Hi, I need you to start on a new cell for the display-panel lines. Panels arrive in stacked trays, and today someone stands there lifting trays on and off by hand. The cell should take a stack of full trays, present them one at a time to the line's machine, and stack them again afterwards. We expect about 30 a year and they should cost us under €18,000 each to build. We have the usual machine builder's shop with lathes, mills, saws, laser, press brake, welding and wiring, plus outside casters, moulders, platers, circuit board makers and parts catalogues.

The trays are the customer's: 300 x 400 x 27 mm, antistatic, up to 2 kg loaded. On top they have four smooth closed lands, 30 mm across, 220 mm apart along the 300 side and 240 along the 400 side. I want at least 20 trays to a stack, and anything that carries a stack rated for 60 kg. Carts hand stacks over at 450 to 600 mm height. One stack must be able to wait at each end, and a stack change may take 10 s. The machine needs the tray's underside at 1,100 mm, within 1 mm sideways, with nothing above its outline while it works. From the machine letting go of one tray to reaching the next, 8 s at most.

Keep it inside 3.0 m long, 1.0 m deep and 2.0 m high, and under 450 kg so it can be wheeled into place and then bolted down. Floors are out by up to 15 mm. It gets 230 V, 2 kW and air at 6 bar, indoors and dry. It runs inside the line's fence, so the fence doors must stop it, and there should be a stop button at both ends. If power or air goes, it mustn't drop a tray or a stack. No static near the panels please.

---

**What eight seconds and three metres decide**

The machine waits while a finished tray leaves and a new one arrives. With one carrying head at 500 mm/s across and 200 mm/s up and down, and 620 mm from stack to machine, a swap covers 3,720 mm and eight 100 mm strokes: 7.4 + 4.0 = 11.4 s. That misses 8 s. With two heads, one waiting with the next tray, it is three traverses and four strokes: 3.7 + 2.0 = 5.7 s. So there are two heads, one for each stack.

A stack must also wait at each end, so five tray places stand in line: buffer, lift, nest, lift, buffer. The trays travel along their 300 mm side. Turned the other way, each place grows by 100 mm and the cell goes from 2,670 to 3,170 mm, over the limit.

The result is two open towers, 900 x 650 mm and 1,800 mm high over the feet, with a 700 mm gap bridged by the nest.

**Lift the stack, not the head's stroke**

The heads could reach down into a standing stack. Reaching the bottom tray and clearing the top one takes 594 + 100 = 694 mm of stroke, which would put the guided cylinder's rods at about 2,110 mm, above the height limit. Instead the stack rises one pitch at a time, and the head always works through the same 100 mm.

That fixes the heights. A tray in the nest has its top at 1,127 mm. Twenty-three trays of 27 mm below that put the roller tops at 506 mm, inside the carts' range.

A fork rising between fixed rollers loses: its tines would run away from the mast, across the rollers. So the whole inner roller zone rises. Its side guides rise with it, to 1,730 mm, which sets the tower's height. Both lifts have one at the front and one at the rear, as trays could slide off an open side. The head beams are set inward so that the guides pass outside them.

**Holding 60 kg on one screw**

The lift must stop at 23 heights, so it gets a servo and a 20 x 10 ball screw. Stack and platform are about 85 kg, with the platform estimated at 25 kg, or 834 N. The 750 W servo gives 2.39 N m x 2π / 0.010 m x 0.87 = 1,300 N. Its spring-applied brake holds 3.2 N m, where 834 N needs 1.3 N m.

The stack's middle is 206 mm from the screw. With the platform's weight taken there too, that makes 834 N x 0.206 m = 172 N m. Two size 20 rails take this on blocks 82 mm apart in height, about 1,050 N on each block, a small part of their catalogue rating. The lift plate is 15 mm 6061, milled so that rail blocks and beams meet a flat face. Its inside corners have a 7.5 mm radius for the cutter.

**Rolling a stack without toppling it**

Each buffer has six rollers at 81 mm pitch and each platform four at 71.4 mm. The gap between the zones is also 71.4 mm, so a 300 mm tray always has at least three rollers under it.

One 40 W gear motor drives each zone through 06B chain, from roller to roller. Its 4 N m gives 4 / 0.025 = 160 N at the roller surface. Starting 60 kg to 0.2 m/s in 0.2 s takes 60 N, plus rolling drag.

The rollers are cut 25 mm before a stop. Even at full speed the stack brings 0.5 x 60 x 0.2² = 1.2 J, and the buffer stop's urethane pad takes 2 J. The lift's back stop has no pad and is tied to the frame at top and bottom; its knock on the trays is to be tested.

Rollers are 50 x 2 mm stainless tube with a turned aluminium cap and a C45 sprocket head pressed in. The fixed axles drop into open slots in laser-cut strips.

**Leaving the air above the nest free**

Rails spanning the gap would lie over the machine's work. Each head instead runs inside its own tower, and two 20 mm profile arms reach 422 mm from the lifting cylinder to the tray's middle.

Fingers at the tray's sides lose too, because the stack guides stand only 2 mm away. The lands on top suit suction. Four cups sealing on 18 mm at 80 kPa give 81 N. The tray weighs 20 N, and slowing it at 5 m/s² with a friction of 0.5 asks for 20 N more.

The traverse and head lift need only two positions each, so air does both; the cost aim rules out four more servo axes. A 32 mm rodless cylinder pushes with 480 N. At the end of travel, 10 kg at 0.5 m/s and the cylinder's push over 25 mm make 1.3 + 12 = 13 J, for a 25 J shock absorber.

**Putting the tray within a millimetre**

The nest is 301 mm wide, with 4 mm ramps on three acetal strips that catch the 2 mm of play from the stack. A small air cylinder pushes the tray against the fixed strip across the flow with 90 N.

Plain acetal would insulate, and charge as trays rub on it, so the strips are of a dissipative grade. Their screws earth them through the bridge plate, whose threads are tapped after anodising, and a short wire joins the plate to the right tower.

**Thirty a year: saw, mill and laser**

At this volume a mould or casting pattern has too few cells to pay for it. A welded frame would need its rail faces machined after welding. Slotted 40 mm aluminium profile comes straight and light, and needs only sawing, drilling and tapping.

Plates that carry bearings or guides are milled 6061. Flat and bent steel parts are laser cut, with inside bends of one sheet thickness. Corner plates are 12 mm S235, thick enough to tap M16 for the levelling feet.

Guideways, screws, cylinders, motors, feet and casters are catalogue parts. So are the drives and safety relay; the control board is our own.

**Cables, hoses and stopping**

Four energy chains of 18 x 18 mm feed the heads and platforms; fixed runs lie behind the rear posts and the bridge. Controls hang at the rear of one tower and the air panel on the other.

Stop buttons and fence doors act on a safety relay that cuts the drives, sets the brakes and vents the cylinders. The ejectors are fed ahead of the dump valve and have check valves, so the cups keep their tray.

**Building and servicing it**

Slot nuts go in first. The posts stand up, and the rails slide down them on their end screws, tightened through 7 mm holes. Rails, screw and platform follow, then the rollers. The head slides down from above before the top rails close the tower. The bridge then joins the levelled towers, and the controls go on after it.

A roller lifts out singly once its chains are open and any guide above it is off. The lift belt is changed from below, with the platform resting on its buffers.

**Check against the brief**

- Stack: met, 23 trays, lift rated 60 kg, and a buffer at each end where one stack can wait. The buffers carry 60 kg too: all of it on one roller puts 300 N on each bearing, against a static rating of about 1,500 N.
- Tray of 2 kg: met, 81 N of suction against 40 N.
- Swap in 8 s: 5.7 s of motion, leaving 2.3 s for valves, vacuum and the nest's pusher; to be tested.
- Stack change in 10 s: 594/150 + 397/200 = 6 s; to be tested.
- Tray position: met, 1,100 mm high, 0.5 mm a side along the flow and pressed to a stop across it. The strips' screw play makes that 0.75 mm of the 1 mm allowed, which leaves room for a tray 0.5 mm short; the trays' tolerance is to be asked of the buyer. Nothing stands over its outline once the heads are home.
- Cart height: met, 506 mm, between 450 and 600 mm.
- Size: met, 2,670 x 855 x 1,800 mm over stop buttons and control box, inside 3.0 x 1.0 x 2.0 m.
- Mass: met on the 400 kg estimate, for a limit of 450 kg; to be weighed. Eight 100 kg casters carry it.
- Floor: met, the feet level 20 mm up or down, for floors 15 mm out, and brackets take M12 anchors.
- Supply: met. Both lifts need 2 x 834 N x 0.15 m/s = 250 W, the roller motors about 370 VA and the 24 V side 108 W, plus losses: about 730 W before these, out of 2 kW. The air cylinders are sized for 6 bar.
- Fence and stop buttons: met, the fence doors stop the cell and a button faces outward at each end. Facing into the tower, the one at the loading end would have to be reached round its post; facing outward, it adds 15 mm to the length.
- Nothing dropped: missed for a head in mid-stroke; met for the stack when power or air goes, as the lift's brake holds it. For a tray on the cups, the holding time is to be tested. A broken lift belt still lets the platform run down, because the brake acts through it. Each ball screw needs its own spring-applied brake, closing at every stop and when a sensor finds the belt broken. Room must be made for it, as the mast stands only 24 mm from the screw's axis at both ends; its torque and current are to be worked out. A head vented in mid-stroke also sinks, as its lock works only at the stroke's end. Its cylinder needs a spring-applied rod lock that grips anywhere; the added length and weight are to be checked, and its thickness, as the cylinder passes the inner cross beam with 8 mm.
- Static: cups and nest strips are dissipative, and the platforms and the bridge plate earthed; the resistance from the strips to earth is to be tested. Still open are the grippers, which need an earth wire through the heads' chains, and the buffer stops' plain urethane pads, which must be of a dissipative grade.
- Cost: not costed; parts and shop hours must be priced against the €18,000 before release. Profile, air axes and one motor per roller zone serve it.

Other weak spots: the lead-in plates end 17 mm above the bottom tray, which the stack must take along. With a platform high, a carried tray passes its guides with 2 mm a side. The first is to be tried with a skewed stack; for the second, the tolerances from head rail to guide must be added up.

**Open points**

The model that follows doesn't have the ball screws' own brakes, the head cylinders' rod locks, the grippers' earth wires and the dissipative stop pads yet. Release waits for all four, and for the costing.

design.py (build123d, millimetres) builds the pieces and their assembly, and ends with product, the parts list, where each made piece names the folder of its shop programs. Part 1 of 4:

FILE: design.py
"""Twin-tower tray loader and unloader cell: the right tower takes trays off a stack and sets them on the bridge, the left one stacks them again."""

from collections import defaultdict, namedtuple
from itertools import accumulate
from math import cos, degrees, pi, radians, sin, sqrt, tan

from build123d import *


X, Y, Z = Vector(1, 0, 0), Vector(0, 1, 0), Vector(0, 0, 1)
SIDES = (-1, 1)

# ---------------------------------------------------------------- standards
PITCH = {3: 0.5, 4: 0.7, 5: 0.8, 6: 1, 8: 1.25, 14: 1.5, 16: 2}  # ISO 261; M14 is the fine thread of the shock absorbers
TAP_DRILL = {3: 2.5, 4: 3.3, 5: 4.2, 6: 5, 8: 6.8, 14: 12.5, 16: 14}
CLEARANCE = {3: 3.4, 4: 4.5, 5: 5.5, 6: 6.6, 8: 9}  # ISO 273
CAP_HEAD = {3: (5.5, 2.5), 4: (7, 3), 5: (8.5, 4), 6: (10, 5), 8: (13, 6)}  # ISO 4762: head, key
BUTTON_HEAD = {4: (7.6, 2.5), 5: (9.5, 3), 6: (10.5, 4), 8: (14, 5)}  # ISO 7380: head, key
KEYS = {12: (4, 2.5, 14), 19: (6, 3.5, 20)}  # DIN 6885, by shaft: width and height, depth in the shaft, length
CLINCH_HOLE, LEAD_IN = 5.4, 0.5

# Slotted profiles: side of a cell, cells, slot mouth, lip, room behind the lip, its straight depth, slot depth, slot floor, core thread, corner void
Section = namedtuple("Section", "side cells mouth lip room straight depth floor thread void")
P40 = Section(40, 1, 8, 4.5, 20, 3.5, 12.5, 11, 8, 6)
P80 = P40._replace(cells=2)
P30 = Section(30, 1, 8, 2.5, 16.5, 2.5, 9, 8, 8, 0)
P20 = Section(20, 1, 6, 2, 11, 1.5, 6, 6, 5, 0)
PROFILE_CORNER, PROFILE_WALL, PROFILE_CHAMBER = 1.5, 2, (35, 15)
SLOT_NUT = {40: (16, 5, 20), 30: (13, 3.5, 16), 20: (8.5, 2.5, 10)}  # width, thickness, length
SPRUNG_NUT = (P40, 5)  # it stays where it is set in an upright slot
END_THREAD, KEY_HOLE = 22, 7
BAR, HALF = P40.side, P40.side / 2

# ---------------------------------------------------------------- frame (the right tower; the left one is turned by half a turn)
TOWER_L, TOWER_W, TOWER_H, GAP = 900, 650, 1650, 700
INNER_X, OUTER_X, POST_Y = GAP / 2 + HALF, GAP / 2 + TOWER_L - HALF, TOWER_W / 2 - HALF
MAST_FACE = INNER_X + HALF
LONG_L, CROSS_L = TOWER_L - 2 * BAR, TOWER_W - 2 * BAR
FRAME_Z, CAP_T, CAP_PEG = 150, 3, 6.84
BASE_Z, BED_Z, MID_Z, HEAD_Z, TOP_Z = FRAME_Z + HALF, 390, 1155, 1410, FRAME_Z + TOWER_H - HALF
MAST_Y, MAST_CROSS_Z, MAST_TIE_Z = 185, 365, (493, 818)
MAST_Z, REAR = BASE_Z + HALF, POST_Y + HALF
TOWERS = {"right": Location(), "left": Rot(0, 0, 180)}
SIGNS = {"right": 1, "left": -1}

# Corners
CORNER_L, CORNER_T, CORNER_CUT, CORNER_BOLT = 185, 12, 12, 160
FOOT_IN, CASTER_IN, CASTER_HOLES, CASTER_TRAIL, CASTER_H, WHEEL_D = 60, 135, 50, 35, 105, 75
PAD_L, PAD_T, FOOT_H, FOOT_NECK = 100, 5, 167, 47  # the stem fills the corner plate's thread with the frame levelled 20 up
ANCHOR_W, ANCHOR_T, ANCHOR_H, ANCHOR_KNEE, ANCHOR_SLOPE, ANCHOR_X = 48, 4, 75, 26, 70, 105
ANCHOR_PATH = [(-45, ANCHOR_H), (ANCHOR_KNEE, ANCHOR_H), (ANCHOR_KNEE + ANCHOR_H / tan(radians(ANCHOR_SLOPE)), 0), (130, 0)]
ANCHOR_FORK = 17

# ---------------------------------------------------------------- trays
TRAY_L, TRAY_W, TRAY_H = 300, 400, 27
CARRY_RADIUS = 1000000
STACK_X, TRAYS = 620, {"right": 23, "left": 22}
TRAY_KG, STACK_KG = 2, 60  # ratings of gripper and lift; a full stack weighs 46 kg

# ---------------------------------------------------------------- roller beds
BEAM_Y, BEAM_Z = 262, BED_Z + HALF + BAR
BEAM_FACE, BEAM_TOP = BEAM_Y - HALF, BEAM_Z + BAR
BUFFER_L = 468
BUFFER_X = OUTER_X + HALF - BUFFER_L / 2
BUFFERS = {"right": Location(), "left": Pos(-2 * BUFFER_X, 0, 0)}
BED_CROSS_X = BUFFER_X - BUFFER_L / 2 + HALF
ROLLER_D, ROLLER_WALL, ROLLER_Z = 50, 2, 481
ROLLER_END, TUBE_END, RIM_T, PLUG_L, PLUG_BORE, PLUG_D = 235, 200, 3, 15, 46.5, 46.58
ROLLER_BEARING, SCREW_BEARING = (12, 15.8, 24, 6), (15, 20.4, 32, 9)  # 6901; 6002 and 7002: bore, inner ring, outside, width
ROLLER_SEAT, ROLLER_JOURNAL = 23.99, 12  # 24 M7, for a bearing with C3 play; 12 h6
HUB_BORE, AXLE_D, AXLE_FLATS, AXLE_PLAY = 20, 14, 10, 0.5
ROLLER_FLOAT, FLOAT_BAND = 0.5, 0.1  # end play of a roller's bearings on the axle's shoulders; plus or minus on each length that sets it
CHAIN_PITCH, CHAIN_ROLLER, CHAIN_W, TEETH, TOOTH_W = 9.525, 6.35, 13, 13, 5.2  # ISO 606 06B; on 13 teeth the chain stays 1 under the roller tops
TOOTH_RELIEF = (1.2, 4)  # ISO 606: off each side of the tip, and how far down it runs
SPROCKET_R, SPROCKET_TIP, SPROCKET_HUB, TOOTH_FLANK = CHAIN_PITCH / 2 / sin(pi / TEETH), 43, 29, 25
CHAIN_ROWS, TOOTH_SEAT = (213, 228), CHAIN_ROLLER / 2 + 0.05
BUFFER_PITCH, PLATFORM_PITCH, MOTOR_SPAN = 8.5 * CHAIN_PITCH, 7.5 * CHAIN_PITCH, 11.5 * CHAIN_PITCH
BUFFER_ROLLERS = [(2.5 - k) * BUFFER_PITCH for k in range(6)]  # the driven roller first
PLATFORM_ROLLERS, PLATFORM_X = [(k - 1.5) * PLATFORM_PITCH for k in range(4)], 635
STRIP_T, STRIP_BELOW, STRIP_ABOVE, STRIP_END, STRIP_PLAY = 4, 25, 10, 20, 0.2
MOTOR_DROP, MOTOR_FACE, MOTOR_FRAME, MOTOR_OFFSET, MOTOR_CIRCLE, GEARBOX_L = 50, 196, 90, 18, 104, 49  # 90 mm gear motor frame
MOTOR_X, MOTOR_Z = MOTOR_SPAN * cos(radians(MOTOR_DROP)), ROLLER_Z - MOTOR_SPAN * sin(radians(MOTOR_DROP))
MOTOR_PLATE_T, SPACER_D, SPACER_X = 6, 20, (60, 110)
SPACER_L = BEAM_FACE - MOTOR_FACE - MOTOR_PLATE_T
GUSSET_LEG, GUSSET_W, GUSSET_T = 38, 28, 6

# Stack guides
GUIDE_Y, GUIDE_SPAN, GUIDE_TOP, RUNG_Z = TRAY_W / 2 + 2 + P30.side / 2, 220, 1110, (565, 820, 1095)
GUIDE_FOOT_W, GUIDE_FOOT_H, GUIDE_FOOT_GAP, GUIDE_EAR_H = 44, 33, 20, 25
GUIDE_EARS = (-P30.side / 2 - 0.4, P30.side / 2)  # the upright is drawn against one ear
GUIDE_Z = BEAM_TOP + GUIDE_FOOT_H
BACK_STOP_X, BACK_TIE_T = STACK_X - TRAY_L / 2 - 2 - P30.side / 2, 6
BACK_STOP_TOP = MID_Z - HALF - BACK_TIE_T  # tied to the middle sill against the knock of an arriving stack
FLARE_T, FLARE_H, FLARE_Z = 2, 556, 828
FLARE_FACETS = ((12, 0), (64, 12), (42, 25))  # length and angle; flat enough for a stack's corner to slide along them
FLARE_PATH = [(0, P30.side), (0, 0), *accumulate((X * length).rotate(Axis.Z, angle) for length, angle in FLARE_FACETS)]

# Guided air cylinders of the MGPM pattern: bore, body width, thickness and length, rod pitch, rod, rods' tail, gap to the end plate, its thickness, stroke,
# the body's screws, their half spacing and rows, the end plate's width, its screws and their spacings
Guided = namedtuple("Guided", "bore width thick length pitch rod tail gap plate stroke screw spread rows plate_w plate_screw plate_holes")
HEAD_CYLINDER = Guided(32, 112, 48, 138, 78, 20, 44, 12, 10, 100, 6, 21, (30, 100), 44, 8, (30, 96))
STOP_CYLINDER = HEAD_CYLINDER._replace(length=68, tail=0, stroke=30, rows=(21, 45))
LOCATOR_CYLINDER = Guided(16, 64, 32, 53, 46, 10, 0, 5, 8, 20, 4, 12, (12, 41), 25, 5, (16, 54))

# Stack stop and stack sensors
STOP_MOUNT, STOP_MOUNT_T, STOP_Z = (210, 70), 8, 402
STOP_X = BED_CROSS_X + HALF + STOP_MOUNT_T + STOP_CYLINDER.thick / 2
BLADE_X, BLADE_W, BLADE_H, BLADE_FOOT, STOP_PAD_T, STOP_PAD_H = (-7, 3), 110, 77, 6, 10, 22
STOP_FACE, RUN_ON = STOP_X + BLADE_X[1] + STOP_PAD_T, 25  # the rollers are cut this far before a stop, and the stack coasts in
BED_SENSOR_X = (STACK_X + TRAY_L / 2 + RUN_ON, STOP_FACE + 5, STOP_FACE + TRAY_L + RUN_ON)  # a stack's tail leaves the buffer, its nose is at the stop, its tail comes in
BED_SPACER, TOP_SPACER, SPACER_SLEEVE, PHOTO_GRIP, PHOTO_LENS = 25, 10, (5.3, 12), 9, 6
PHOTO_FRONT = 7  # the lens stays 6 behind the back stop's face, so that a tray is beyond its blind zone
BED_BEAM_Z, TOP_BEAM_Z, TOP_SENSOR_Y = BEAM_TOP + BED_SPACER + PHOTO_LENS, GUIDE_TOP + TOP_SPACER + PHOTO_LENS, 70  # amid the bottom tray; the upper edge of a tray at pick height

# ---------------------------------------------------------------- stack lift
# Profile rails: length, rail width and height, screw, height of its seat, block width, length, top and underside, block hole spacing across and along
Guideway = namedtuple("Guideway", "length width height screw seat block_w block_l top under across along")
LIFT_GUIDE = Guideway(790, 20, 17.5, 5, 9, 44, 77.5, 30, 4.6, 32, 36)  # HGH20CA
HEAD_GUIDE = Guideway(780, 15, 12.5, 4, 7, 34, 57, 24, 4.5, 26, 26)  # EGH15CA
RAIL_PITCH, RAIL_SCREWS = 60, 13
LIFT_STROKE, LIFT_DIP, LIFT_RAIL_Z, LIFT_BLOCK_Z = 620, 5, 345, (392, 474)
LIFT_PLATE_X, LIFT_PLATE_T = MAST_FACE + LIFT_GUIDE.top, 15
LEG_Y, LEG_Z, WAIST_Y, WAIST_Z, MILL_R = (135, 210), (365, 502), 58, (425, 470), 7.5
PLATFORM_START = LIFT_PLATE_X + LIFT_PLATE_T
PLATFORM_L = 341
SCREW_X, SCREW_D, SCREW_LEAD, SCREW_END_D, SCREW_ROOM = 414, 20, 10, 12, (24, 5)
NUT_D, NUT_FLANGE, NUT_FLATS, NUT_CIRCLE, NUT_FLANGE_T = 36, 58, 44, 47, 10  # DIN 69051, hole pattern 1
NUT_HOLES = [(Y * side * NUT_CIRCLE / 2).rotate(Axis.Z, angle) for side in SIDES for angle in (-45, 0, 45)]
NUT_BLOCK_X, NUT_BLOCK_W, NUT_BLOCK_H, NUT_BLOCK_BOLT = (-23, 22), 100, 35, 40
HOUSING_Z, HOUSING_W, HOUSING_H, HOUSING_BORE = MAST_CROSS_Z + HALF, 70, 27, 27
COVER_L, COVER_T, COVER_HOLES = 48, 3, 36
TOP_BLOCK_W, TOP_BLOCK_H, TOP_BLOCK_L, TOP_SEAT = 100, 20, 44, 11
TOP_BLOCK_Z = MID_Z - TOP_BLOCK_H / 2
DRIVE_TOP, DRIVE_T, DRIVE_W, DRIVE_L, DRIVE_TONGUE, PULLEY_WINDOW = MAST_CROSS_Z - HALF, 8, 324, 126, 90, 56
SERVO_FLANGE, SERVO_PILOT, SERVO_CIRCLE, SERVO_SHAFT, SERVO_L, SERVO_FLANGE_T = 80, 70, 90, 19, 150, 8  # 80 mm servo flange
BELT_PITCH, BELT_L, BELT_W, PULLEY_TEETH, TAKE_UP = 5, 330, 15, 22, 4  # HTD 5M
BELT_SPAN, PULLEY_R = (BELT_L - PULLEY_TEETH * BELT_PITCH) / 2, PULLEY_TEETH * BELT_PITCH / 2 / pi - 0.57
PULLEY_Z, PULLEY_HUB, SHAFT_FLAT = DRIVE_TOP + 2, 32, 1
BUMPER_D, BUMPER_H, BUMPER_Y = 18, 20, 148

# ---------------------------------------------------------------- head
HEAD_Y, HEAD_RAIL_X, HEAD_BLOCK_X = 163, 352, (1004, 1096)
CARRIAGE_X, CARRIAGE_W, CARRIAGE_T = (975, 1135), 368, 10
CARRIAGE_TOP = HEAD_Z - BAR - HEAD_GUIDE.top
SLIDER_X, SLIDER_L, SLIDER_OUT, SLIDER_HOLES = 1100, 70, 63, (50, 30)
RODLESS_Z, RODLESS_COVER, RODLESS_OUT, RODLESS_TUBE, RODLESS_BORE, RODLESS_SPARE = 1415, 20, 61, 36, 32, 5
RODLESS_H, RODLESS_BAR, RODLESS_PORT, REED, REED_OUT = 64, 7, 22, (22, 5, 6), 14
RODLESS_TOP = RODLESS_Z + RODLESS_H / 2
ABSORBER_D, ABSORBER_L, ABSORBER_Z = 14, 97, 1361
HOLDER_W, HOLDER_T, HOLDER_RIM = 28, 15, 12
SHELF_X, SHELF_Z, SHELF_L, SHELF_T, SHELF_PATH = 840, 1420, 720, 1.5, [(60, 0), (0, 0), (0, -41)]  # carries the head's energy chain
LINK_T, LINK_H, LINK_SHOULDER = 12, 93, 38
TONGUE_W, FORK_T, FORK_H, FORK_FLOOR, FORK_PLAY, FORK_FLOAT = 30, 16, 28, 6, 0.1, 2  # the link's tongue drives the fork along x, and floats in y and z
HEAD_X, HEAD_BRACKET = 1042, (15, 80, 104)  # the cylinder clears the inner cross beam at full stroke
BRACKET_FOOT, BRACKET_ROWS = (69, 24), (7.5, 52)
ARM_Y, ARM_Z, ARM_X = 85, 1290, (490, 1075)
ARM_PLATE_L, ARM_PLATE_T = 125, 12
ARM_TOP = ARM_Z + P20.side / 2
HEAD_CYLINDER_Z = ARM_TOP + ARM_PLATE_T + HEAD_CYLINDER.plate + HEAD_CYLINDER.gap
EJECTOR_X, EJECTOR_Z, EJECTOR_HOLES = 985, ARM_TOP + ARM_PLATE_T + 8, 50
CUP_X, CUP_Y, CUP_D, CUP_H, CUP_DROP, CUP_PRESS = 110, 120, 20, 12, 43, 2  # at the end of the stroke the cups are pressed in by 2
STEM_BORE, STEM_PORT = 2.5, 28  # the vacuum's way through a cup's stem, and the height of its side inlet
CUP_Z = ROLLER_Z + ROLLER_D / 2 + TRAYS["right"] * TRAY_H + HEAD_CYLINDER.stroke
CUP_BRACKET_Z = CUP_Z + CUP_DROP - CUP_PRESS
CUP_BRACKET_T, CUP_BRACKET_W, CUP_BRACKET_PATH = 3, 32, [(0, 32), (0, 0), (40, 0)]

# ---------------------------------------------------------------- bridge
BRIDGE_Z, TIE_X, DECK_T = 1120, 220, 10
DECK_TOP = BRIDGE_Z - HALF
NEST_L, NEST_W, NEST_H, NEST_HOLES, NEST_PLAY, NEST_RAMP = 280, 16, 10, 220, 0.5, 4  # the ramps take up the play of a tray in its stack
PUSHER_T, PUSHER_H, PUSHER_TONGUE, PUSHER_SPARE = 10, 12, 68, 3  # it meets the tray with 3 of its stroke to spare
ROD_D, ROD_L, ROD_Y, ROD_TOP = 12, 220, 240, (1328, 1240)  # the rods stand clear of a passing tray
CLAMP_L, CLAMP_W, CLAMP_H, CLAMP_HOLES = 44, 22, 20, 30
READER_L, READER_T = 44, 22
READER_WINDOW, READER_DIP, READER_TURN = 16, 35, 15  # the beams slope down; the tall pair is turned onto the two sides of the nested tray, the low pair sees a tray pass

# ---------------------------------------------------------------- energy chains
CARRIER_D, CARRIER_R, CARRIER_UP = 18, 50, 15  # section, bend radius, and the height of its middle over an end bracket's foot
CARRIER_TAB, CARRIER_COLLAR, CARRIER_BORE, CARRIER_SPACER = 3, (28, 40), 15, 45
HEAD_CARRIER_X, LIFT_CARRIER_Z = (430, 1109), 1072  # end brackets: on the head beam and the carriage; on the post
HEAD_CARRIER_Y = HALF - HEAD_Y + CARRIER_UP + 2 * CARRIER_R
LIFT_CARRIER_X = MAST_FACE + CARRIER_UP + 2 * CARRIER_R
CHAIN_LEADS = ("lift", "vacuum", "release", "switches")
HEAD_LANES = {"right": (*CHAIN_LEADS, "traverse", "reeds"), "left": ("reeds", "traverse", *CHAIN_LEADS)}  # side by side on the cross beam

# ---------------------------------------------------------------- controls
# The box hangs on the rear of the left base and opens to the rear; in it x runs along the cell, y upward and z out from its back wall.
BOX_L, BOX_W, BOX_H, BOX_T, BOX_Z, BOX_SEAM = 540, 300, 200, 1.5, 110, 0.3
BOX_PLANE = Plane((BOX_L - OUTER_X - HALF, REAR, BOX_Z), x_dir=-X, z_dir=Y)
LID_LIP, LID_SCREW, LID_SCREWS, LID_PLAY, LID_RISE = 22, 12, 160, 0.2, 0.8  # the lid's bends seat on the box's rim
LID_L, LID_W, LID_Z = BOX_L + 2 * (BOX_T + LID_PLAY), BOX_W + 2 * (BOX_T + LID_PLAY), BOX_H + BOX_T + LID_RISE
FAN, FAN_T, FAN_HOLES, FAN_BORE, FILTER_FLANGE = 80, 25, 71.5, 76, 4
AIR_IN, AIR_OUT = Vector(BOX_L, 60, 100), Vector(0, 245, 100)  # low at the board's end, high beside the drives
ENTRY_X, ENTRY_Z, ENTRY_WINDOW, ENTRY_PITCH, ENTRY_T = 320, 150, (244, 18), 16, 12
ENTRY_CABLES = {"left servo": 7, "left encoder": 6, "right servo": 7, "right encoder": 6, "left buffer": 6, "right buffer": 6, "valve coils": 5, "right platform": 6,
                "right stop": 5, "frame earth": 3, "left platform": 6, "field bus": 5, "pendant": 6, "left stop": 5, "mains": 9}
AMPLIFIER, AMPLIFIER_X, AMPLIFIER_Y, AMPLIFIER_HOLES, AMPLIFIER_EAR = (50, 155, 156), (45, 110), 170, 168, 3  # upright, with 50 of air at both vent ends
AMPLIFIER_PLUGS = {"mains": 57, "control": 19, "servo": -19, "encoder": -57}
SUPPLY, SUPPLY_AT, SUPPLY_HOLES = (129, 97, 30), (237, 88), 78
DIN_L, DIN_AT, DIN_HOLES, DIN_SHOULDER = 360, (322, 205), 344, 18  # EN 60715 rail, 35 x 7.5
DIN_DEVICES = {"Motor relay module": ((-110,), 104, 80, 55), "Safety relay": ((-46,), 22.5, 96, 85), "Contactor": ((-11, 35), 45, 78, 80),
               "Circuit breaker": ((77,), 36, 82, 70), "Terminal block": ((112,), 32, 56, 42), "Earth bar": ((144,), 30, 56, 42)}
BOARD, BOARD_AT, BOARD_HOLES, STANDOFF_H = (140, 90, 1.6), (402, 68), ((-65, 0, 65), (-40, 40)), 10
PLUG_H = 9
BOARD_PLUGS = {"supply": (-50, -37), "left drive": (-30, -37), "right drive": (-14, -37), "relays": (-35, 37), "safety": (13, 37), "field bus": (31, 37), "line": (50, 37)}
SOCKETS, SOCKET_D, SOCKET_L = {"fence": Vector(BOX_L, 250, 120), "line": Vector(BOX_L, 135, 60)}, 16, 12  # IEC 61076-2-101 M12, on an M16x1.5 neck
EARTH_STACK, LUG_L = (("Toothed lock washer", 0.5), ("Earth nut", 3.2), ("Earth lug", 0.8), ("Earth nut", 3.2)), 16
FRAME_EARTH_X, PLATFORM_EARTH_X, BRIDGE_EARTH_X, POST_EARTH_Z = 460, 448, 215, 1050
PANEL_X, PANEL_Z, PANEL, PANEL_T = 630, (BASE_Z + BED_Z) / 2, (400, 260), 2
LIMIT_Z, INPUT_BOX_X, MAIN_SWITCH_Z, PENDANT_AT = (405, 1112), 610, 780, Vector(60, BOX_W, 140)
BUTTONS = {"right": Vector(OUTER_X + HALF, POST_Y, 950), "left": Vector(-OUTER_X - HALF, POST_Y, 1250)}  # at the loading and the unloading end
VALVES, VALVES_X, AIR_UNIT_X, DUMP_VALVE_X, AIR_HOLES = (222, 90, 55), 75, -160, -84, (208, 56)
VALVE_NODE = Vector(PANEL_X - VALVES_X + VALVES[0] / 2 - 18, REAR + 43, PANEL_Z + VALVES[1] / 2)

# ---------------------------------------------------------------- holes
Bore = namedtuple("Bore", "at way d depth tap thread seat", defaults=(0, 0, None))


def plain(d, points, way, depth):
    return [Bore(Vector(p), way, d, depth) for p in points]


def clear(m, points, way, depth, seat=None):
    """Clearance holes for screws of size m; seat: the counterbore's diameter and depth."""
    return [Bore(Vector(p), way, CLEARANCE[m], depth, seat=seat) for p in points]


def tapped(m, points, way, thread, through=False, seat=None):
    return [Bore(Vector(p), way, TAP_DRILL[m], thread + (0 if through else 3 * PITCH[m]), m, thread, seat) for p in points]


def grid(xs, ys, zs):
    return [Vector(x, y, z) for x in xs for y in ys for z in zs]


def pair(spacing, middle=0):
    return (middle - spacing / 2, middle + spacing / 2)


def square(circle, z, x=0, y=0):
    """Four points on a bolt circle, at 45 degrees."""
    return grid(pair(circle / sqrt(2), x), pair(circle / sqrt(2), y), [z])


def cores(section):
    return pair(section.side) if section.cells == 2 else (0,)


# Cut profiles lie along z: section, length, ends that take a screw, key holes along x as (y, z), key holes along y as z, whether it hangs in slots by its end screws
Cut = namedtuple("Cut", "section length ends keys_x keys_y hung", defaults=((0, 1), (), (), True))
POST_KEYS = [(0, z - FRAME_Z) for z in (BASE_Z, BED_Z, MID_Z, TOP_Z)]
PROFILES = {
    "Outer post": Cut(P40, TOWER_H - CAP_T, (), POST_KEYS, [z - FRAME_Z for z in (BASE_Z, BED_Z, *pair(BAR, HEAD_Z), TOP_Z)]),
    "Inner post": Cut(P40, TOWER_H - CAP_T, (), POST_KEYS + [(0, BRIDGE_Z - FRAME_Z)], [z - FRAME_Z for z in (BASE_Z, *MAST_TIE_Z, MID_Z, *pair(BAR, HEAD_Z), TOP_Z)]),
    "Long rail": Cut(P40, LONG_L),
    "Bed rail": Cut(P40, LONG_L, keys_x=[(0, BED_CROSS_X - MAST_FACE)]),
    "Cross rail": Cut(P40, CROSS_L),
    "Mast sill": Cut(P40, CROSS_L, keys_y=[CROSS_L / 2 + y for y in (-MAST_Y, 0, MAST_Y)]),
    "Mast upright": Cut(P40, MID_Z - HALF - MAST_Z, keys_y=[z - MAST_Z for z in (MAST_CROSS_Z, *MAST_TIE_Z)]),
    "Mast tie": Cut(P40, POST_Y - MAST_Y - BAR),
    "Mast cross rail": Cut(P40, 2 * MAST_Y - BAR, keys_y=[MAST_Y - HALF]),
    "Mast stub": Cut(P40, MAST_CROSS_Z - HALF - MAST_Z),
    "Head cross beam": Cut(P80, CROSS_L, keys_x=[(c, z) for c in cores(P80) for z in pair(2 * HEAD_Y, CROSS_L / 2)]),
    "Head beam": Cut(P80, LONG_L),
    "Bridge rail": Cut(P40, GAP, keys_x=[(0, z) for z in pair(2 * TIE_X, GAP / 2)]),
    "Buffer beam": Cut(P80, BUFFER_L - 2 * CAP_T, ()),
    "Platform beam": Cut(P80, PLATFORM_L, (0,), [(-HALF, PLATFORM_L - HALF)]),
    "Platform tie": Cut(P40, 2 * BEAM_FACE),
    "Guide upright": Cut(P30, GUIDE_TOP - GUIDE_Z, (0,), [(0, z - GUIDE_Z) for z in RUNG_Z]),
    "Back stop upright": Cut(P30, BACK_STOP_TOP - DRIVE_TOP, keys_x=[(0, z - DRIVE_TOP) for z in RUNG_Z], hung=False),
    "Guide rung": Cut(P30, GUIDE_SPAN - P30.side),
    "Gripper arm": Cut(P20, ARM_X[1] - ARM_X[0], ()),
}


def profile_holes(cut):
    section, length = cut.section, cut.length
    ends = [hole for end in cut.ends for hole in tapped(section.thread, grid([0], cores(section), [end * length]), -Z if end else Z, END_THREAD)]
    along_x = plain(KEY_HOLE, [(section.side / 2, y, z) for y, z in cut.keys_x], -X, section.side)
    along_y = plain(KEY_HOLE, [(0, section.side / 2, z) for z in cut.keys_y], -Y, section.side)
    return along_x + along_y + ends


def plate_holes(cylinder, z):
    return grid(*map(pair, cylinder.plate_holes), [z])


def rail_holes(guide, z):
    return grid([guide.length / 2 + (k - RAIL_SCREWS // 2) * RAIL_PITCH for k in range(RAIL_SCREWS)], [0], [z])


def strip_screws(rollers):
    """Between the rollers, in every second gap."""
    return [(a + b) / 2 for a, b in zip(rollers[::2], rollers[1::2])]


def fan_holes(centre):
    return grid([centre.X], pair(FAN_HOLES, centre.Y), pair(FAN_HOLES, centre.Z))


LIFT_BLOCK_HOLES = [p for y in pair(2 * MAST_Y) for z in LIFT_BLOCK_Z for p in grid(pair(LIFT_GUIDE.across, y), pair(LIFT_GUIDE.along, z - BEAM_Z), [LIFT_PLATE_T])]
HEAD_BLOCK_HOLES = [p for x in HEAD_BLOCK_X for y in pair(2 * HEAD_Y) for p in grid(pair(HEAD_GUIDE.along, x - HEAD_X), pair(HEAD_GUIDE.across, y), [0])]
PLATE_MIDDLE = LIFT_PLATE_X + LIFT_PLATE_T / 2 - SCREW_X
BRACKET_X, BRACKET_BOLTS, FORK_BOLTS = HEAD_X + HEAD_CYLINDER.thick / 2, (-33, 0, 33), pair(50)
LINK_Y = HEAD_Y - HALF - SLIDER_OUT - LINK_T / 2
ARM_PLATE_X = ARM_X[1] - ARM_PLATE_L / 2 - HEAD_X
NEST_X, NEST_Y = TRAY_L / 2 + NEST_PLAY + NEST_RAMP + NEST_W / 2, TRAY_W / 2 + NEST_RAMP + NEST_W / 2
LOCATOR_Y = LOCATOR_CYLINDER.plate + LOCATOR_CYLINDER.gap + PUSHER_SPARE - TRAY_W / 2
LOCATOR_BACK = Vector(0, LOCATOR_Y + LOCATOR_CYLINDER.length, DECK_TOP - DECK_T - LOCATOR_CYLINDER.thick / 2)

# Each piece's holes by what they are for; a hole starts on the face that its screw enters
HOLES = {
    "Corner plate": {
        "rails": clear(8, [(HALF, CORNER_BOLT, 0), (CORNER_BOLT, HALF, 0), (HALF, FOOT_IN + BAR, 0), (FOOT_IN + BAR, HALF, 0)], Z, CORNER_T),
        "foot": tapped(16, [(FOOT_IN, FOOT_IN, 0)], Z, CORNER_T, True),
        "caster": tapped(6, grid(pair(CASTER_HOLES, CASTER_IN), pair(CASTER_HOLES, CASTER_IN), [0]), Z, CORNER_T, True)},
    "Floor bracket": {"anchor": plain(14, [(ANCHOR_X, 0, ANCHOR_T)], -Z, ANCHOR_T)},  # for an M12 floor anchor
    "Buffer axle strip": {"beam": clear(6, grid(strip_screws(BUFFER_ROLLERS), [BEAM_Z + HALF - ROLLER_Z], [STRIP_T]), -Z, STRIP_T)},
    "Platform axle strip": {"beam": clear(6, grid(strip_screws(PLATFORM_ROLLERS), [BEAM_Z + HALF - ROLLER_Z], [STRIP_T]), -Z, STRIP_T)},
    "Roller motor plate": {
        "motor": tapped(6, square(MOTOR_CIRCLE, MOTOR_PLATE_T, y=-MOTOR_OFFSET), -Z, MOTOR_PLATE_T, True),
        "beam": clear(8, grid(SPACER_X, [BEAM_Z - HALF - MOTOR_Z], [MOTOR_PLATE_T]), -Z, MOTOR_PLATE_T),
        "shaft": plain(26, [(0, 0, MOTOR_PLATE_T)], -Z, MOTOR_PLATE_T)},
    "Guide foot": {
        "beam": clear(8, [(0, 0, GUIDE_FOOT_H)], -Z, GUIDE_FOOT_H, (15, 8)),
        "ear": clear(5, [(GUIDE_FOOT_W / 2, BEAM_Y - GUIDE_Y, GUIDE_FOOT_H + GUIDE_EAR_H / 2)], -X, (GUIDE_FOOT_W - P30.side) / 2),
        "upright": clear(8, [(0, BEAM_Y - GUIDE_Y, GUIDE_FOOT_GAP)], Z, GUIDE_FOOT_H - GUIDE_FOOT_GAP, (15, 5))},
    "Lead-in plate": {"upright": clear(5, grid([FLARE_T], range(-240, 241, 120), [P30.side / 2]), -X, FLARE_T)},
    "Stop blade": {"cylinder": clear(8, plate_holes(STOP_CYLINDER, BLADE_FOOT), -Z, BLADE_FOOT)},
    "Stop mount": {
        "rail": clear(8, grid((*pair(132), *pair(180)), [0], [STOP_MOUNT_T]), -Z, STOP_MOUNT_T),
        "cylinder": tapped(6, grid(pair(2 * STOP_CYLINDER.spread), [STOP_Z - BED_Z - row for row in STOP_CYLINDER.rows], [STOP_MOUNT_T]), -Z, STOP_MOUNT_T, True)},
    "Lift plate": {
        "blocks": clear(5, LIFT_BLOCK_HOLES, -Z, LIFT_PLATE_T),
        "beams": clear(8, grid(pair(2 * BEAM_Y), cores(P80), [0]), Z, LIFT_PLATE_T),
        "nut block": tapped(6, grid(pair(2 * NUT_BLOCK_BOLT), [WAIST_Z[1] - BEAM_Z], [LIFT_PLATE_T / 2]), -Y, 18)},
    "Nut block": {
        "plate": clear(6, grid([PLATE_MIDDLE], pair(2 * NUT_BLOCK_BOLT), [NUT_BLOCK_H]), -Z, NUT_BLOCK_H),
        "nut": tapped(6, [p + Z * NUT_BLOCK_H for p in NUT_HOLES], -Z, 13),
        "bumpers": tapped(6, grid([-11], pair(2 * NUT_BLOCK_BOLT), [NUT_BLOCK_H]), -Z, 13)},
    "Thrust housing": {
        "rail": clear(8, grid([INNER_X - SCREW_X], pair(44), [HOUSING_H]), -Z, HOUSING_H, (15, 2)),
        "cover": tapped(4, grid(pair(COVER_HOLES), pair(COVER_HOLES), [HOUSING_H]), -Z, 11)},
    "Bearing cover": {"housing": clear(4, grid(pair(COVER_HOLES), pair(COVER_HOLES), [COVER_T]), -Z, COVER_T), "screw": plain(HOUSING_BORE, [(0, 0, COVER_T)], -Z, COVER_T)},
    "Top bearing block": {
        "sill": clear(6, grid([MAST_FACE - SCREW_X + TOP_BLOCK_L], pair(70), [TOP_BLOCK_H / 2]), -X, TOP_BLOCK_L),
        "retainers": tapped(4, grid([0], pair(41), [0]), Z, 9)},
    "Drive plate": {
        "rail": clear(8, grid([INNER_X - SCREW_X], (*pair(100), *pair(260)), [0]), Z, DRIVE_T),
        "back stop": clear(8, grid([BACK_STOP_X - SCREW_X], pair(GUIDE_SPAN), [0]), Z, DRIVE_T),
        "bumpers": tapped(6, grid([PLATE_MIDDLE], pair(2 * BUMPER_Y), [DRIVE_T]), -Z, DRIVE_T, True)},
    "Back stop tie": {"sill": clear(6, [(INNER_X - BACK_STOP_X, 0, 0)], Z, BACK_TIE_T), "upright": clear(8, [(0, 0, BACK_TIE_T)], -Z, BACK_TIE_T)},
    "Absorber holder": {
        "beam": clear(6, grid([0], pair(BAR, HEAD_Z - ABSORBER_Z), [HOLDER_T]), -Z, HOLDER_T),
        "absorber": tapped(ABSORBER_D, [(0, 0, HOLDER_T)], -Z, HOLDER_T, True)},
    "Cable shelf": {"beam": clear(5, grid([SHELF_T], (-300, 0, 300), [HEAD_Z - HALF - SHELF_Z]), -X, SHELF_T)},
    "Carriage plate": {
        "blocks": clear(4, HEAD_BLOCK_HOLES, Z, CARRIAGE_T),
        "bracket": clear(6, grid([BRACKET_X - HEAD_X + row for row in BRACKET_ROWS], BRACKET_BOLTS, [0]), Z, CARRIAGE_T),
        "fork": clear(6, grid([SLIDER_X - HEAD_X + x for x in FORK_BOLTS], [LINK_Y], [0]), Z, CARRIAGE_T)},
    "Cylinder bracket": {
        "cylinder": tapped(6, grid(pair(2 * HEAD_CYLINDER.spread), [HEAD_CYLINDER_Z + HEAD_CYLINDER.rows[0] - CARRIAGE_TOP], [0]), Z, HEAD_BRACKET[0])
        + tapped(6, grid(pair(2 * HEAD_CYLINDER.spread), [HEAD_CYLINDER_Z + HEAD_CYLINDER.rows[1] - CARRIAGE_TOP], [0]), Z, HEAD_BRACKET[0], True),
        "carriage": tapped(6, grid(BRACKET_BOLTS, [0], BRACKET_ROWS), Y, 13),
        "chain": tapped(5, grid([HEAD_CARRIER_Y], [0], pair(BAR, HEAD_CARRIER_X[1] - BRACKET_X)), Y, BRACKET_FOOT[1], True, (6, 12))},
    "Slider link": {"slider": clear(5, grid(pair(SLIDER_HOLES[0]), pair(SLIDER_HOLES[1], RODLESS_Z - CARRIAGE_TOP), [LINK_T]), -Z, LINK_T)},
    "Drive fork": {"carriage": tapped(6, grid(FORK_BOLTS, [0], [0]), Z, 13)},
    "Arm plate": {
        "cylinder": clear(8, plate_holes(HEAD_CYLINDER, 0), Z, ARM_PLATE_T),
        "arms": clear(4, grid((*pair(108, ARM_PLATE_X), *pair(80, ARM_PLATE_X)), pair(2 * ARM_Y), [ARM_PLATE_T]), -Z, ARM_PLATE_T, (8, 1)),
        "ejector": tapped(4, grid([EJECTOR_X - HEAD_X], pair(EJECTOR_HOLES), [ARM_PLATE_T]), -Z, ARM_PLATE_T, True)},
    "Cup bracket": {
        "arm": clear(4, grid([CUP_BRACKET_T], pair(18), [ARM_Z - CUP_BRACKET_Z]), -X, CUP_BRACKET_T),
        "stem": plain(10.5, [(CUP_Y - ARM_Y - P20.side / 2, 0, 0)], Z, CUP_BRACKET_T)},
    "Bridge plate": {
        "rails": clear(8, grid(pair(320), pair(2 * POST_Y), [0]), Z, DECK_T),
        "earth": tapped(6, [(BRIDGE_EARTH_X, -POST_Y, 0)], Z, DECK_T, True),
        "nest": tapped(4, grid(pair(2 * NEST_X), pair(NEST_HOLES), [DECK_T]) + grid(pair(NEST_HOLES), [NEST_Y], [DECK_T]), -Z, DECK_T, True),
        "cylinder": tapped(4, grid(pair(2 * LOCATOR_CYLINDER.spread), [LOCATOR_Y + row for row in LOCATOR_CYLINDER.rows], [DECK_T]), -Z, DECK_T, True)},
    "Nest strip": {"plate": clear(4, grid(pair(NEST_HOLES), [0], [NEST_H]), -Z, NEST_H, (8, 5))},
    "Pusher": {"cylinder": clear(5, [(p.Y, p.X, p.Z) for p in plate_holes(LOCATOR_CYLINDER, PUSHER_T)], -Z, PUSHER_T)},
    "Rod clamp": {
        "fixing": clear(5, grid(pair(CLAMP_HOLES), [0], [CLAMP_W]), -Z, CLAMP_W),
        "rod": plain(ROD_D + 0.1, [(0, CLAMP_H / 2, CLAMP_W / 2)], -Y, CLAMP_H),
        "set screw": tapped(5, [(0, 0, CLAMP_W)], -Z, 8)},
    "Control box": {
        "rail": clear(6, grid(range(155, 486, 165), (BASE_Z - BOX_Z, BED_Z - BOX_Z), [BOX_T]), -Z, BOX_T),
        "drives": plain(CLINCH_HOLE, grid(AMPLIFIER_X, pair(AMPLIFIER_HOLES, AMPLIFIER_Y), [0]), Z, BOX_T),
        "entry": clear(4, grid(pair(ENTRY_WINDOW[0] + 16, ENTRY_X), [BOX_W - BOX_T], [ENTRY_Z]), Y, BOX_T),
        "supply": clear(4, grid(pair(SUPPLY_HOLES, SUPPLY_AT[0]), [SUPPLY_AT[1]], [0]), Z, BOX_T),
        "DIN rail": clear(4, grid(pair(DIN_HOLES, DIN_AT[0]), [DIN_AT[1]], [0]), Z, BOX_T),
        "earth": clear(4, grid([BOX_L], (190, 150), [150]), -X, BOX_T),  # mains, lid
        "fan": clear(4, fan_holes(AIR_IN), -X, BOX_T),
        "air": plain(FAN_BORE, [AIR_IN], -X, BOX_T) + plain(FAN_BORE, [AIR_OUT], X, BOX_T),
        "outlet": plain(CLINCH_HOLE, fan_holes(AIR_OUT + X * BOX_T), -X, BOX_T),
        "sockets": plain(SOCKET_D + 0.3, SOCKETS.values(), -X, BOX_T),
        "board": plain(4.2, [p + Vector(BOARD_AT) for p in grid(*BOARD_HOLES, [0])], Z, BOX_T),
        "lid": [hole for x, out in ((BOX_T, -X), (BOX_L - BOX_T, X)) for hole in plain(CLINCH_HOLE, grid([x], pair(LID_SCREWS, BOX_W / 2), [LID_Z - LID_SCREW]), out, BOX_T)]},
    "Box lid": {
        "box": [hole for x, inward in ((0, X), (LID_L, -X)) for hole in clear(4, grid([x], pair(LID_SCREWS, LID_W / 2), [LID_SCREW]), inward, BOX_T)],
        "earth": clear(4, [(LID_L - 100, LID_W / 2, 0)], Z, BOX_T)},
    "Control board": {"standoffs": plain(3.2, grid(*BOARD_HOLES, [BOARD[2]]), -Z, BOARD[2])},
    "Air panel": {
        "rails": clear(6, grid(pair(PANEL[0] - 60), pair(BED_Z - BASE_Z), [0]), Z, PANEL_T),
        "valves": clear(4, grid(pair(AIR_HOLES[0], VALVES_X), [0], [0]), Z, PANEL_T),
        "air unit": clear(4, grid(pair(AIR_HOLES[1], AIR_UNIT_X), [0], [0]), Z, PANEL_T),
        "dump valve": clear(4, grid(pair(AIR_HOLES[1], DUMP_VALVE_X), [0], [0]), Z, PANEL_T)},
    **{name: {"all": profile_holes(cut)} for name, cut in PROFILES.items()},
}

# Tapped holes of bought units
UNIT_HOLES = {
    "Motor sprocket": tapped(5, [(0, 14, 9)], -Y, 9, True),
    "Servo pulley": tapped(5, [(PULLEY_HUB / 2, 0, 4)], -X, 8, True),
    "Screw pulley": tapped(5, [(PULLEY_HUB / 2, 0, 4)], -X, 11, True),
    "Lift rail block": tapped(5, grid(pair(LIFT_GUIDE.along), pair(LIFT_GUIDE.across), [LIFT_GUIDE.top]), -Z, 6),
    "Head rail block": tapped(4, grid(pair(HEAD_GUIDE.along), pair(HEAD_GUIDE.across), [HEAD_GUIDE.top]), -Z, 6),
    "Rodless slider": tapped(5, grid(pair(SLIDER_HOLES[0]), pair(SLIDER_HOLES[1]), [SLIDER_OUT]), -Z, 10),
    "Bridge sensor": tapped(5, grid(pair(CLAMP_HOLES), [0], [0]), -Z, 10),
    "Power supply": tapped(4, grid(pair(SUPPLY_HOLES), [0], [0]), Z, 10),
    "Cable entry": tapped(4, grid(pair(ENTRY_WINDOW[0] + 16), [0], [0]), Y, ENTRY_T, True),
    "Fan": tapped(4, grid(pair(FAN_HOLES), pair(FAN_HOLES), [0]), Z, 8),
    "Valve terminal": tapped(4, grid(pair(AIR_HOLES[0]), [0], [0]), Z, 10),
    **{name: tapped(4, grid(pair(AIR_HOLES[1]), [0], [0]), Z, 8, True) for name in ("Filter regulator", "Dump valve")},
    **{name: tapped(c.plate_screw, plate_holes(c, c.gap + c.plate), -Z, c.plate, True)
       for name, c in (("Head cylinder rod", HEAD_CYLINDER), ("Stop cylinder rod", STOP_CYLINDER), ("Locator cylinder rod", LOCATOR_CYLINDER))},
}


def holes_of(name):
    return [hole for group in HOLES.get(name, {}).values() for hole in group] + UNIT_HOLES.get(name, [])


# ---------------------------------------------------------------- features
STANDING = (Align.CENTER, Align.CENTER, Align.MIN)


def block(xs, ys, zs, mode=Mode.ADD):
    with Locations((xs[0], ys[0], zs[0])):
        Box(xs[1] - xs[0], ys[1] - ys[0], zs[1] - zs[0], align=Align.MIN, mode=mode)


def round_bar(d, length, at=(0, 0, 0), way=Z, mode=Mode.ADD):
    with Locations(Plane(at, z_dir=way)):
        Cylinder(d / 2, length, align=STANDING, mode=mode)


def hexagon(flats, z, height, mode=Mode.ADD):
    with BuildSketch(Plane.XY.offset(z), mode=Mode.PRIVATE) as sketch:
        RegularPolygon(flats / 2, 6, major_radius=False)
    extrude(sketch.sketch, height, mode=mode)


def turned(outline, mode=Mode.ADD):
    """Revolves (diameter, z) points about z."""
    with BuildSketch(Plane.XZ, mode=Mode.PRIVATE) as sketch:
        Polygon(*[(d / 2, z) for d, z in outline], align=None)
    revolve(sketch.sketch, Axis.Z, mode=mode)


def drill(holes):
    for hole in holes:
        round_bar(hole.d, hole.depth, hole.at, hole.way, Mode.SUBTRACT)
        if hole.tap:
            round_bar(hole.tap, hole.thread, hole.at, hole.way, Mode.SUBTRACT)
        if hole.seat:
            round_bar(*hole.seat, hole.at, hole.way, Mode.SUBTRACT)


def seat(d, z, depth):
    """A bore with a lead-in at z; a negative depth goes down."""
    turned([(0, z), (d + 2 * LEAD_IN, z), (d, z + LEAD_IN * depth / abs(depth)), (d, z + depth), (0, z + depth)], Mode.SUBTRACT)


def keyway(shaft, z, length=None):
    """On the -x side: the key's pocket in a shaft or, with a length, the groove through a hub."""
    width, depth, key_length = KEYS[shaft]
    block((depth - width - shaft / 2 - 0.3, depth - shaft / 2), pair(width), pair(length or key_length, z), Mode.SUBTRACT)


def folded(path, t, plane=Plane.XZ):
    """The section of a sheet that lies to the left of path, bent at an inside radius of one thickness."""
    points = [Vector(p) for p in path]
    normals = [Z.cross(b - a).normalized() for a, b in zip(points, points[1:])]
    turns = list(zip([normals[0], *normals], [*normals, normals[-1]]))
    others = [p + (m + n) * (t / (1 + m.dot(n))) for p, (m, n) in zip(points, turns)]
    with BuildSketch(plane, mode=Mode.PRIVATE) as sketch:
        Polygon(*points, *reversed(others), align=None)
        for p, q, (m, n) in list(zip(points, others, turns))[1:-1]:
            outer, inner = (p, q) if m.cross(n).Z > 0 else (q, p)
            fillet(sketch.vertices().sort_by_distance(inner)[0], t)
            fillet(sketch.vertices().sort_by_distance(outer)[0], 2 * t)
    return sketch.sketch


def slot_outline(s):
    """One T-slot as (across, depth) points, from lip to lip."""
    half = [(s.mouth / 2, 0), (s.mouth / 2, s.lip), (s.room / 2, s.lip), (s.room / 2, s.lip + s.straight), (s.floor / 2, s.depth)]
    return half + [(-u, v) for u, v in reversed(half)]


def profile_section(s):
    width, height = s.side, s.side * s.cells
    mouths = [Location((0, -height / 2), 0), Location((0, height / 2), 180), *(Location((side * width / 2, y), side * 90) for side in SIDES for y in cores(s))]
    with BuildSketch(mode=Mode.PRIVATE) as sketch:
        RectangleRounded(width, height, PROFILE_CORNER)
        with Locations(*mouths):
            Polygon(*slot_outline(s), align=None, mode=Mode.SUBTRACT)
        with Locations(*[(0, y) for y in cores(s)]):
            Circle(TAP_DRILL[s.thread] / 2, mode=Mode.SUBTRACT)
        if s.void:
            with GridLocations(width - s.void - 2 * PROFILE_WALL, height - s.void - 2 * PROFILE_WALL, 2, 2):
                Rectangle(s.void, s.void, mode=Mode.SUBTRACT)
        if s.cells == 2:
            Rectangle(*PROFILE_CHAMBER, mode=Mode.SUBTRACT)
    return sketch.sketch


def tooth_section(low, high):
    """Round the tip of a sprocket's tooth, whose sides lead the chain's plates in."""
    relief, knee = TOOTH_RELIEF[0], SPROCKET_TIP - 2 * TOOTH_RELIEF[1]
    return [(knee, low), (SPROCKET_TIP, low + relief), (SPROCKET_TIP, high - relief), (knee, high)]


def cut_teeth(z, height):
    """The tooth gaps of a sprocket: a roller seat and two straight flanks."""
    r, flank = TOOTH_SEAT, radians(TOOTH_FLANK)
    foot = (-r * sin(flank), r * cos(flank))
    tip = (foot[0] + CHAIN_ROLLER * cos(flank), foot[1] + CHAIN_ROLLER * sin(flank))
    with BuildSketch(Plane.XY.offset(z), mode=Mode.PRIVATE) as gaps:
        with PolarLocations(SPROCKET_R, TEETH):
            Circle(r)
            Polygon((foot[0], -foot[1]), (tip[0], -tip[1]), tip, foot, align=None)
    extrude(gaps.sketch, height, dir=Z, mode=Mode.SUBTRACT)


def loop(span, inner, outer, width, mode=Mode.ADD):
    """A closed band round two equal wheels, at the origin and span along x."""
    with BuildSketch(mode=Mode.PRIVATE) as band:
        with Locations((span / 2, 0)):
            SlotCenterToCenter(span, 2 * outer)
            SlotCenterToCenter(span, 2 * inner, mode=Mode.SUBTRACT)
    extrude(band.sketch, width / 2, both=True, mode=mode)


# ---------------------------------------------------------------- made pieces: frame
def make_profile(name):
    with BuildPart() as profile:
        extrude(profile_section(PROFILES[name].section), PROFILES[name].length)
        drill(holes_of(name))
    return profile.part


def make_outer_post():
    return make_profile("Outer post")


def make_inner_post():
    return make_profile("Inner post")


def make_long_rail():
    return make_profile("Long rail")


def make_bed_rail():
    return make_profile("Bed rail")


def make_cross_rail():
    return make_profile("Cross rail")


def make_mast_sill():
    return make_profile("Mast sill")


def make_mast_upright():
    return make_profile("Mast upright")


def make_mast_tie():
    return make_profile("Mast tie")


def make_mast_cross_rail():
    return make_profile("Mast cross rail")


def make_mast_stub():
    return make_profile("Mast stub")


def make_head_cross_beam():
    return make_profile("Head cross beam")


def make_head_beam():
    return make_profile("Head beam")


def make_bridge_rail():
    return make_profile("Bridge rail")


def make_buffer_beam():
    return make_profile("Buffer beam")


def make_platform_beam():
    return make_profile("Platform beam")


def make_platform_tie():
    return make_profile("Platform tie")


def make_guide_upright():
    return make_profile("Guide upright")


def make_back_stop_upright():
    return make_profile("Back stop upright")


def make_guide_rung():
    return make_profile("Guide rung")


def make_gripper_arm():
    return make_profile("Gripper arm")


def make_corner_plate():
    with BuildPart() as plate:
        with BuildSketch() as outline:
            Rectangle(CORNER_L, CORNER_L, align=Align.MIN)
            chamfer(outline.vertices().sort_by_distance((0, 0, 0))[-1], CORNER_CUT)
            fillet(outline.vertices(), 2)
        extrude(amount=CORNER_T)
        drill(holes_of("Corner plate"))
    return plate.part


def make_foot_pad():
    with BuildPart() as pad:
        with BuildSketch():
            RectangleRounded(PAD_L, PAD_L, 2)
        extrude(amount=PAD_T)
    return pad.part


def make_floor_bracket():
    with BuildPart() as bracket:
        extrude(folded(ANCHOR_PATH, ANCHOR_T), ANCHOR_W / 2, both=True)
        with BuildSketch(Plane.XY.offset(ANCHOR_H)):
            SlotCenterPoint((ANCHOR_PATH[0][0], 0), (0, 0), ANCHOR_FORK)
        extrude(amount=ANCHOR_T, mode=Mode.SUBTRACT)
        drill(holes_of("Floor bracket"))
    return bracket.part


# ---------------------------------------------------------------- made pieces: roller beds
TUBE_L = TUBE_END + ROLLER_END - RIM_T
HEAD_L = ROLLER_END - TUBE_END
SEAT_FLOOR = ROLLER_END - ROLLER_BEARING[3]
AXLE_HALF, AXLE_SHOULDER, AXLE_STEP = BEAM_FACE - AXLE_PLAY, SEAT_FLOOR - ROLLER_FLOAT / 2, BEAM_FACE - STRIP_T - AXLE_PLAY


def make_roller_tube():
    with BuildPart() as tube:
        with BuildSketch():
            Circle(ROLLER_D / 2)
            Circle(ROLLER_D / 2 - ROLLER_WALL, mode=Mode.SUBTRACT)
        extrude(amount=TUBE_L)
        drill(plain(PLUG_BORE, [(0, 0, 0)], Z, PLUG_L + 1) + plain(PLUG_BORE, [(0, 0, TUBE_L)], -Z, PLUG_L + 1))
    return tube.part


PLUG = [(HUB_BORE, -PLUG_L), (PLUG_D - 2 * LEAD_IN, -PLUG_L), (PLUG_D, 3 * LEAD_IN - PLUG_L), (PLUG_D, 0), (ROLLER_D, 0), (ROLLER_D, RIM_T)]


def make_roller_cap():
    with BuildPart() as cap:
        turned([*PLUG, (HUB_BORE, RIM_T)])
        seat(ROLLER_SEAT, RIM_T, -ROLLER_BEARING[3])
    return cap.part

def make_sprocket_head():
    with BuildPart() as head:
        turned([*PLUG, (SPROCKET_HUB, RIM_T), (SPROCKET_HUB, HEAD_L), (HUB_BORE, HEAD_L)])
        for row in CHAIN_ROWS:
            low, high = pair(TOOTH_W, row - TUBE_END)
            turned([(SPROCKET_HUB, low), *tooth_section(low, high), (SPROCKET_HUB, high)])
        cut_teeth(RIM_T + 1, HEAD_L)
        seat(ROLLER_SEAT, HEAD_L, -ROLLER_BEARING[3])
    return head.part


def make_roller_axle():
    journal = ROLLER_JOURNAL
    end = [(AXLE_D, AXLE_SHOULDER), (journal, AXLE_SHOULDER), (journal, AXLE_HALF - LEAD_IN), (journal - 2 * LEAD_IN, AXLE_HALF), (0, AXLE_HALF)]
    with BuildPart() as axle:
        turned([(d, -z) for d, z in reversed(end)] + end)
        for span in ((AXLE_STEP, AXLE_HALF), (-AXLE_HALF, -AXLE_STEP)):
            for x in pair(AXLE_FLATS + AXLE_D):
                block(pair(AXLE_D, x), pair(AXLE_D), span, Mode.SUBTRACT)
    return axle.part


def make_axle_strip(name, rollers):
    """Each axle drops into an open slot, so that a roller is changed singly."""
    half = AXLE_FLATS / 2 + STRIP_PLAY
    side = [(half, -ROLLER_JOURNAL / 2), (half, STRIP_ABOVE - 2), (half + 1, STRIP_ABOVE)]
    with BuildPart() as strip:
        with BuildSketch():
            with Locations((0, (STRIP_ABOVE - STRIP_BELOW) / 2)):
                RectangleRounded(2 * (max(rollers) + STRIP_END), STRIP_ABOVE + STRIP_BELOW, 2)
            with Locations(*[(x, 0) for x in rollers]):
                Polygon(*side, *[(-x, y) for x, y in reversed(side)], align=None, mode=Mode.SUBTRACT)
        extrude(amount=STRIP_T)
        drill(holes_of(name))
    return strip.part


def make_buffer_axle_strip():
    return make_axle_strip("Buffer axle strip", BUFFER_ROLLERS)


def make_platform_axle_strip():
    return make_axle_strip("Platform axle strip", PLATFORM_ROLLERS)


def make_roller_motor_plate():
    side, (low, top) = MOTOR_FRAME / 2 + 3, pair(32, BEAM_Z - HALF - MOTOR_Z)
    bottom, end = -MOTOR_OFFSET - side, SPACER_X[1] + 15
    with BuildPart() as plate:
        with BuildSketch() as outline:
            Polygon((-side, bottom), (side, bottom), (end, low), (end, top), (-side, top), align=None)
            fillet(outline.vertices(), 5)
        extrude(amount=MOTOR_PLATE_T)
        drill(holes_of("Roller motor plate"))
    return plate.part


def make_motor_spacer():
    with BuildPart() as spacer:
        round_bar(SPACER_D, SPACER_L)
        round_bar(CLEARANCE[8], SPACER_L, mode=Mode.SUBTRACT)
    return spacer.part


GUIDE_SEAT = pair(P30.side, BEAM_Y - GUIDE_Y)


def make_guide_foot():
    ears = (GUIDE_FOOT_H, GUIDE_FOOT_H + GUIDE_EAR_H)
    with BuildPart() as foot:
        block(pair(GUIDE_FOOT_W), (-HALF, GUIDE_SEAT[1]), (0, GUIDE_FOOT_H))
        block(pair(GUIDE_FOOT_W), (HALF, GUIDE_SEAT[1]), (0, GUIDE_FOOT_GAP), Mode.SUBTRACT)
        block(pair(GUIDE_FOOT_W), GUIDE_SEAT, ears)
        block(GUIDE_EARS, GUIDE_SEAT, ears, Mode.SUBTRACT)
        drill(holes_of("Guide foot"))
    return foot.part


def make_lead_in_plate():
    with BuildPart() as plate:
        extrude(folded(FLARE_PATH, FLARE_T), FLARE_H / 2, both=True)
        drill(holes_of("Lead-in plate"))
    return plate.part


def make_stop_blade():
    with BuildPart() as blade:
        block(pair(STOP_CYLINDER.plate_w), pair(BLADE_W), (0, BLADE_FOOT))
        block(BLADE_X, pair(BLADE_W), (0, BLADE_H))
        drill(holes_of("Stop blade"))
    return blade.part


def make_stop_mount():
    with BuildPart() as mount:
        with BuildSketch():
            with Locations((0, HALF - STOP_MOUNT[1] / 2)):
                RectangleRounded(*STOP_MOUNT, 4)
        extrude(amount=STOP_MOUNT_T)
        drill(holes_of("Stop mount"))
    return mount.part


# ---------------------------------------------------------------- made pieces: stack lift
def make_lift_plate():
    def edge(k):
        leg, waist, beam = LEG_Z[k] - BEAM_Z, WAIST_Z[k] - BEAM_Z, pair(2 * BAR)[k]
        half = [(WAIST_Y, waist), (WAIST_Y, beam), (LEG_Y[0], beam), (LEG_Y[0], leg), (LEG_Y[1], leg), (LEG_Y[1], beam), (BEAM_Y + HALF, beam)]
        return [(-x, y) for x, y in reversed(half)] + half

    inside = [(side * x, y) for side in SIDES for k in (0, 1) for x, y in ((WAIST_Y, WAIST_Z[k] - BEAM_Z), (LEG_Y[0], pair(2 * BAR)[k]), (LEG_Y[1], pair(2 * BAR)[k]))]
    with BuildPart() as plate:
        with BuildSketch() as outline:
            Polygon(*edge(0), *reversed(edge(1)), align=None)
            fillet([outline.vertices().sort_by_distance(p)[0] for p in inside], MILL_R)
        extrude(amount=LIFT_PLATE_T)
        block(pair(SCREW_ROOM[0]), pair(2 * BAR), (0, SCREW_ROOM[1]), Mode.SUBTRACT)  # room for the ball screw
        drill(holes_of("Lift plate"))
    return plate.part


def make_nut_block():
    with BuildPart() as holder:
        block(NUT_BLOCK_X, pair(NUT_BLOCK_W), (0, NUT_BLOCK_H))
        seat(NUT_D, NUT_BLOCK_H, -NUT_BLOCK_H)
        drill(holes_of("Nut block"))
    return holder.part


def make_thrust_housing():
    with BuildPart() as housing:
        block((GAP / 2 - SCREW_X, COVER_L / 2), pair(HOUSING_W), (0, HOUSING_H))
        round_bar(HOUSING_BORE, HOUSING_H, mode=Mode.SUBTRACT)
        seat(SCREW_BEARING[2], HOUSING_H, -2 * SCREW_BEARING[3])
        drill(holes_of("Thrust housing"))
    return housing.part


def make_bearing_cover():
    with BuildPart() as cover:
        with BuildSketch():
            RectangleRounded(COVER_L, COVER_L, 3)
        extrude(amount=COVER_T)
        drill(holes_of("Bearing cover"))
    return cover.part


def make_top_bearing_block():
    with BuildPart() as holder:
        block((MAST_FACE - SCREW_X, MAST_FACE - SCREW_X + TOP_BLOCK_L), pair(TOP_BLOCK_W), (0, TOP_BLOCK_H))
        round_bar(HOUSING_BORE, TOP_BLOCK_H, mode=Mode.SUBTRACT)
        seat(SCREW_BEARING[2], 0, TOP_SEAT)
        drill(holes_of("Top bearing block"))
    return holder.part


def make_drive_plate():
    start = GAP / 2 - SCREW_X
    with BuildPart() as plate:
        with BuildSketch() as outline:
            with Locations((start, 0)):
                Rectangle(DRIVE_L, DRIVE_W, align=(Align.MIN, Align.CENTER))
                Rectangle(BELT_SPAN + DRIVE_TONGUE / 2 + TAKE_UP - start, DRIVE_TONGUE, align=(Align.MIN, Align.CENTER))
                Rectangle(PULLEY_WINDOW / 2 - start, PULLEY_WINDOW, align=(Align.MIN, Align.CENTER), mode=Mode.SUBTRACT)  # the screw's pulley comes off downward to free the belt
            fillet(outline.vertices(), 4)
            with Locations((BELT_SPAN, 0)):  # the servo slides to tension the belt
                SlotCenterToCenter(TAKE_UP, SERVO_PILOT + 0.5, mode=Mode.SUBTRACT)
            with Locations(*square(SERVO_CIRCLE, 0, BELT_SPAN)):
                SlotCenterToCenter(TAKE_UP, CLEARANCE[6], mode=Mode.SUBTRACT)
        extrude(amount=DRIVE_T)
        drill(holes_of("Drive plate"))
    return plate.part


def make_back_stop_tie():
    span = BACK_STOP_X - INNER_X
    with BuildPart() as tie:
        with BuildSketch():
            with Locations((-span / 2, 0)):
                RectangleRounded(span + P30.side, P30.side, 4)
        extrude(amount=BACK_TIE_T)
        drill(holes_of("Back stop tie"))
    return tie.part
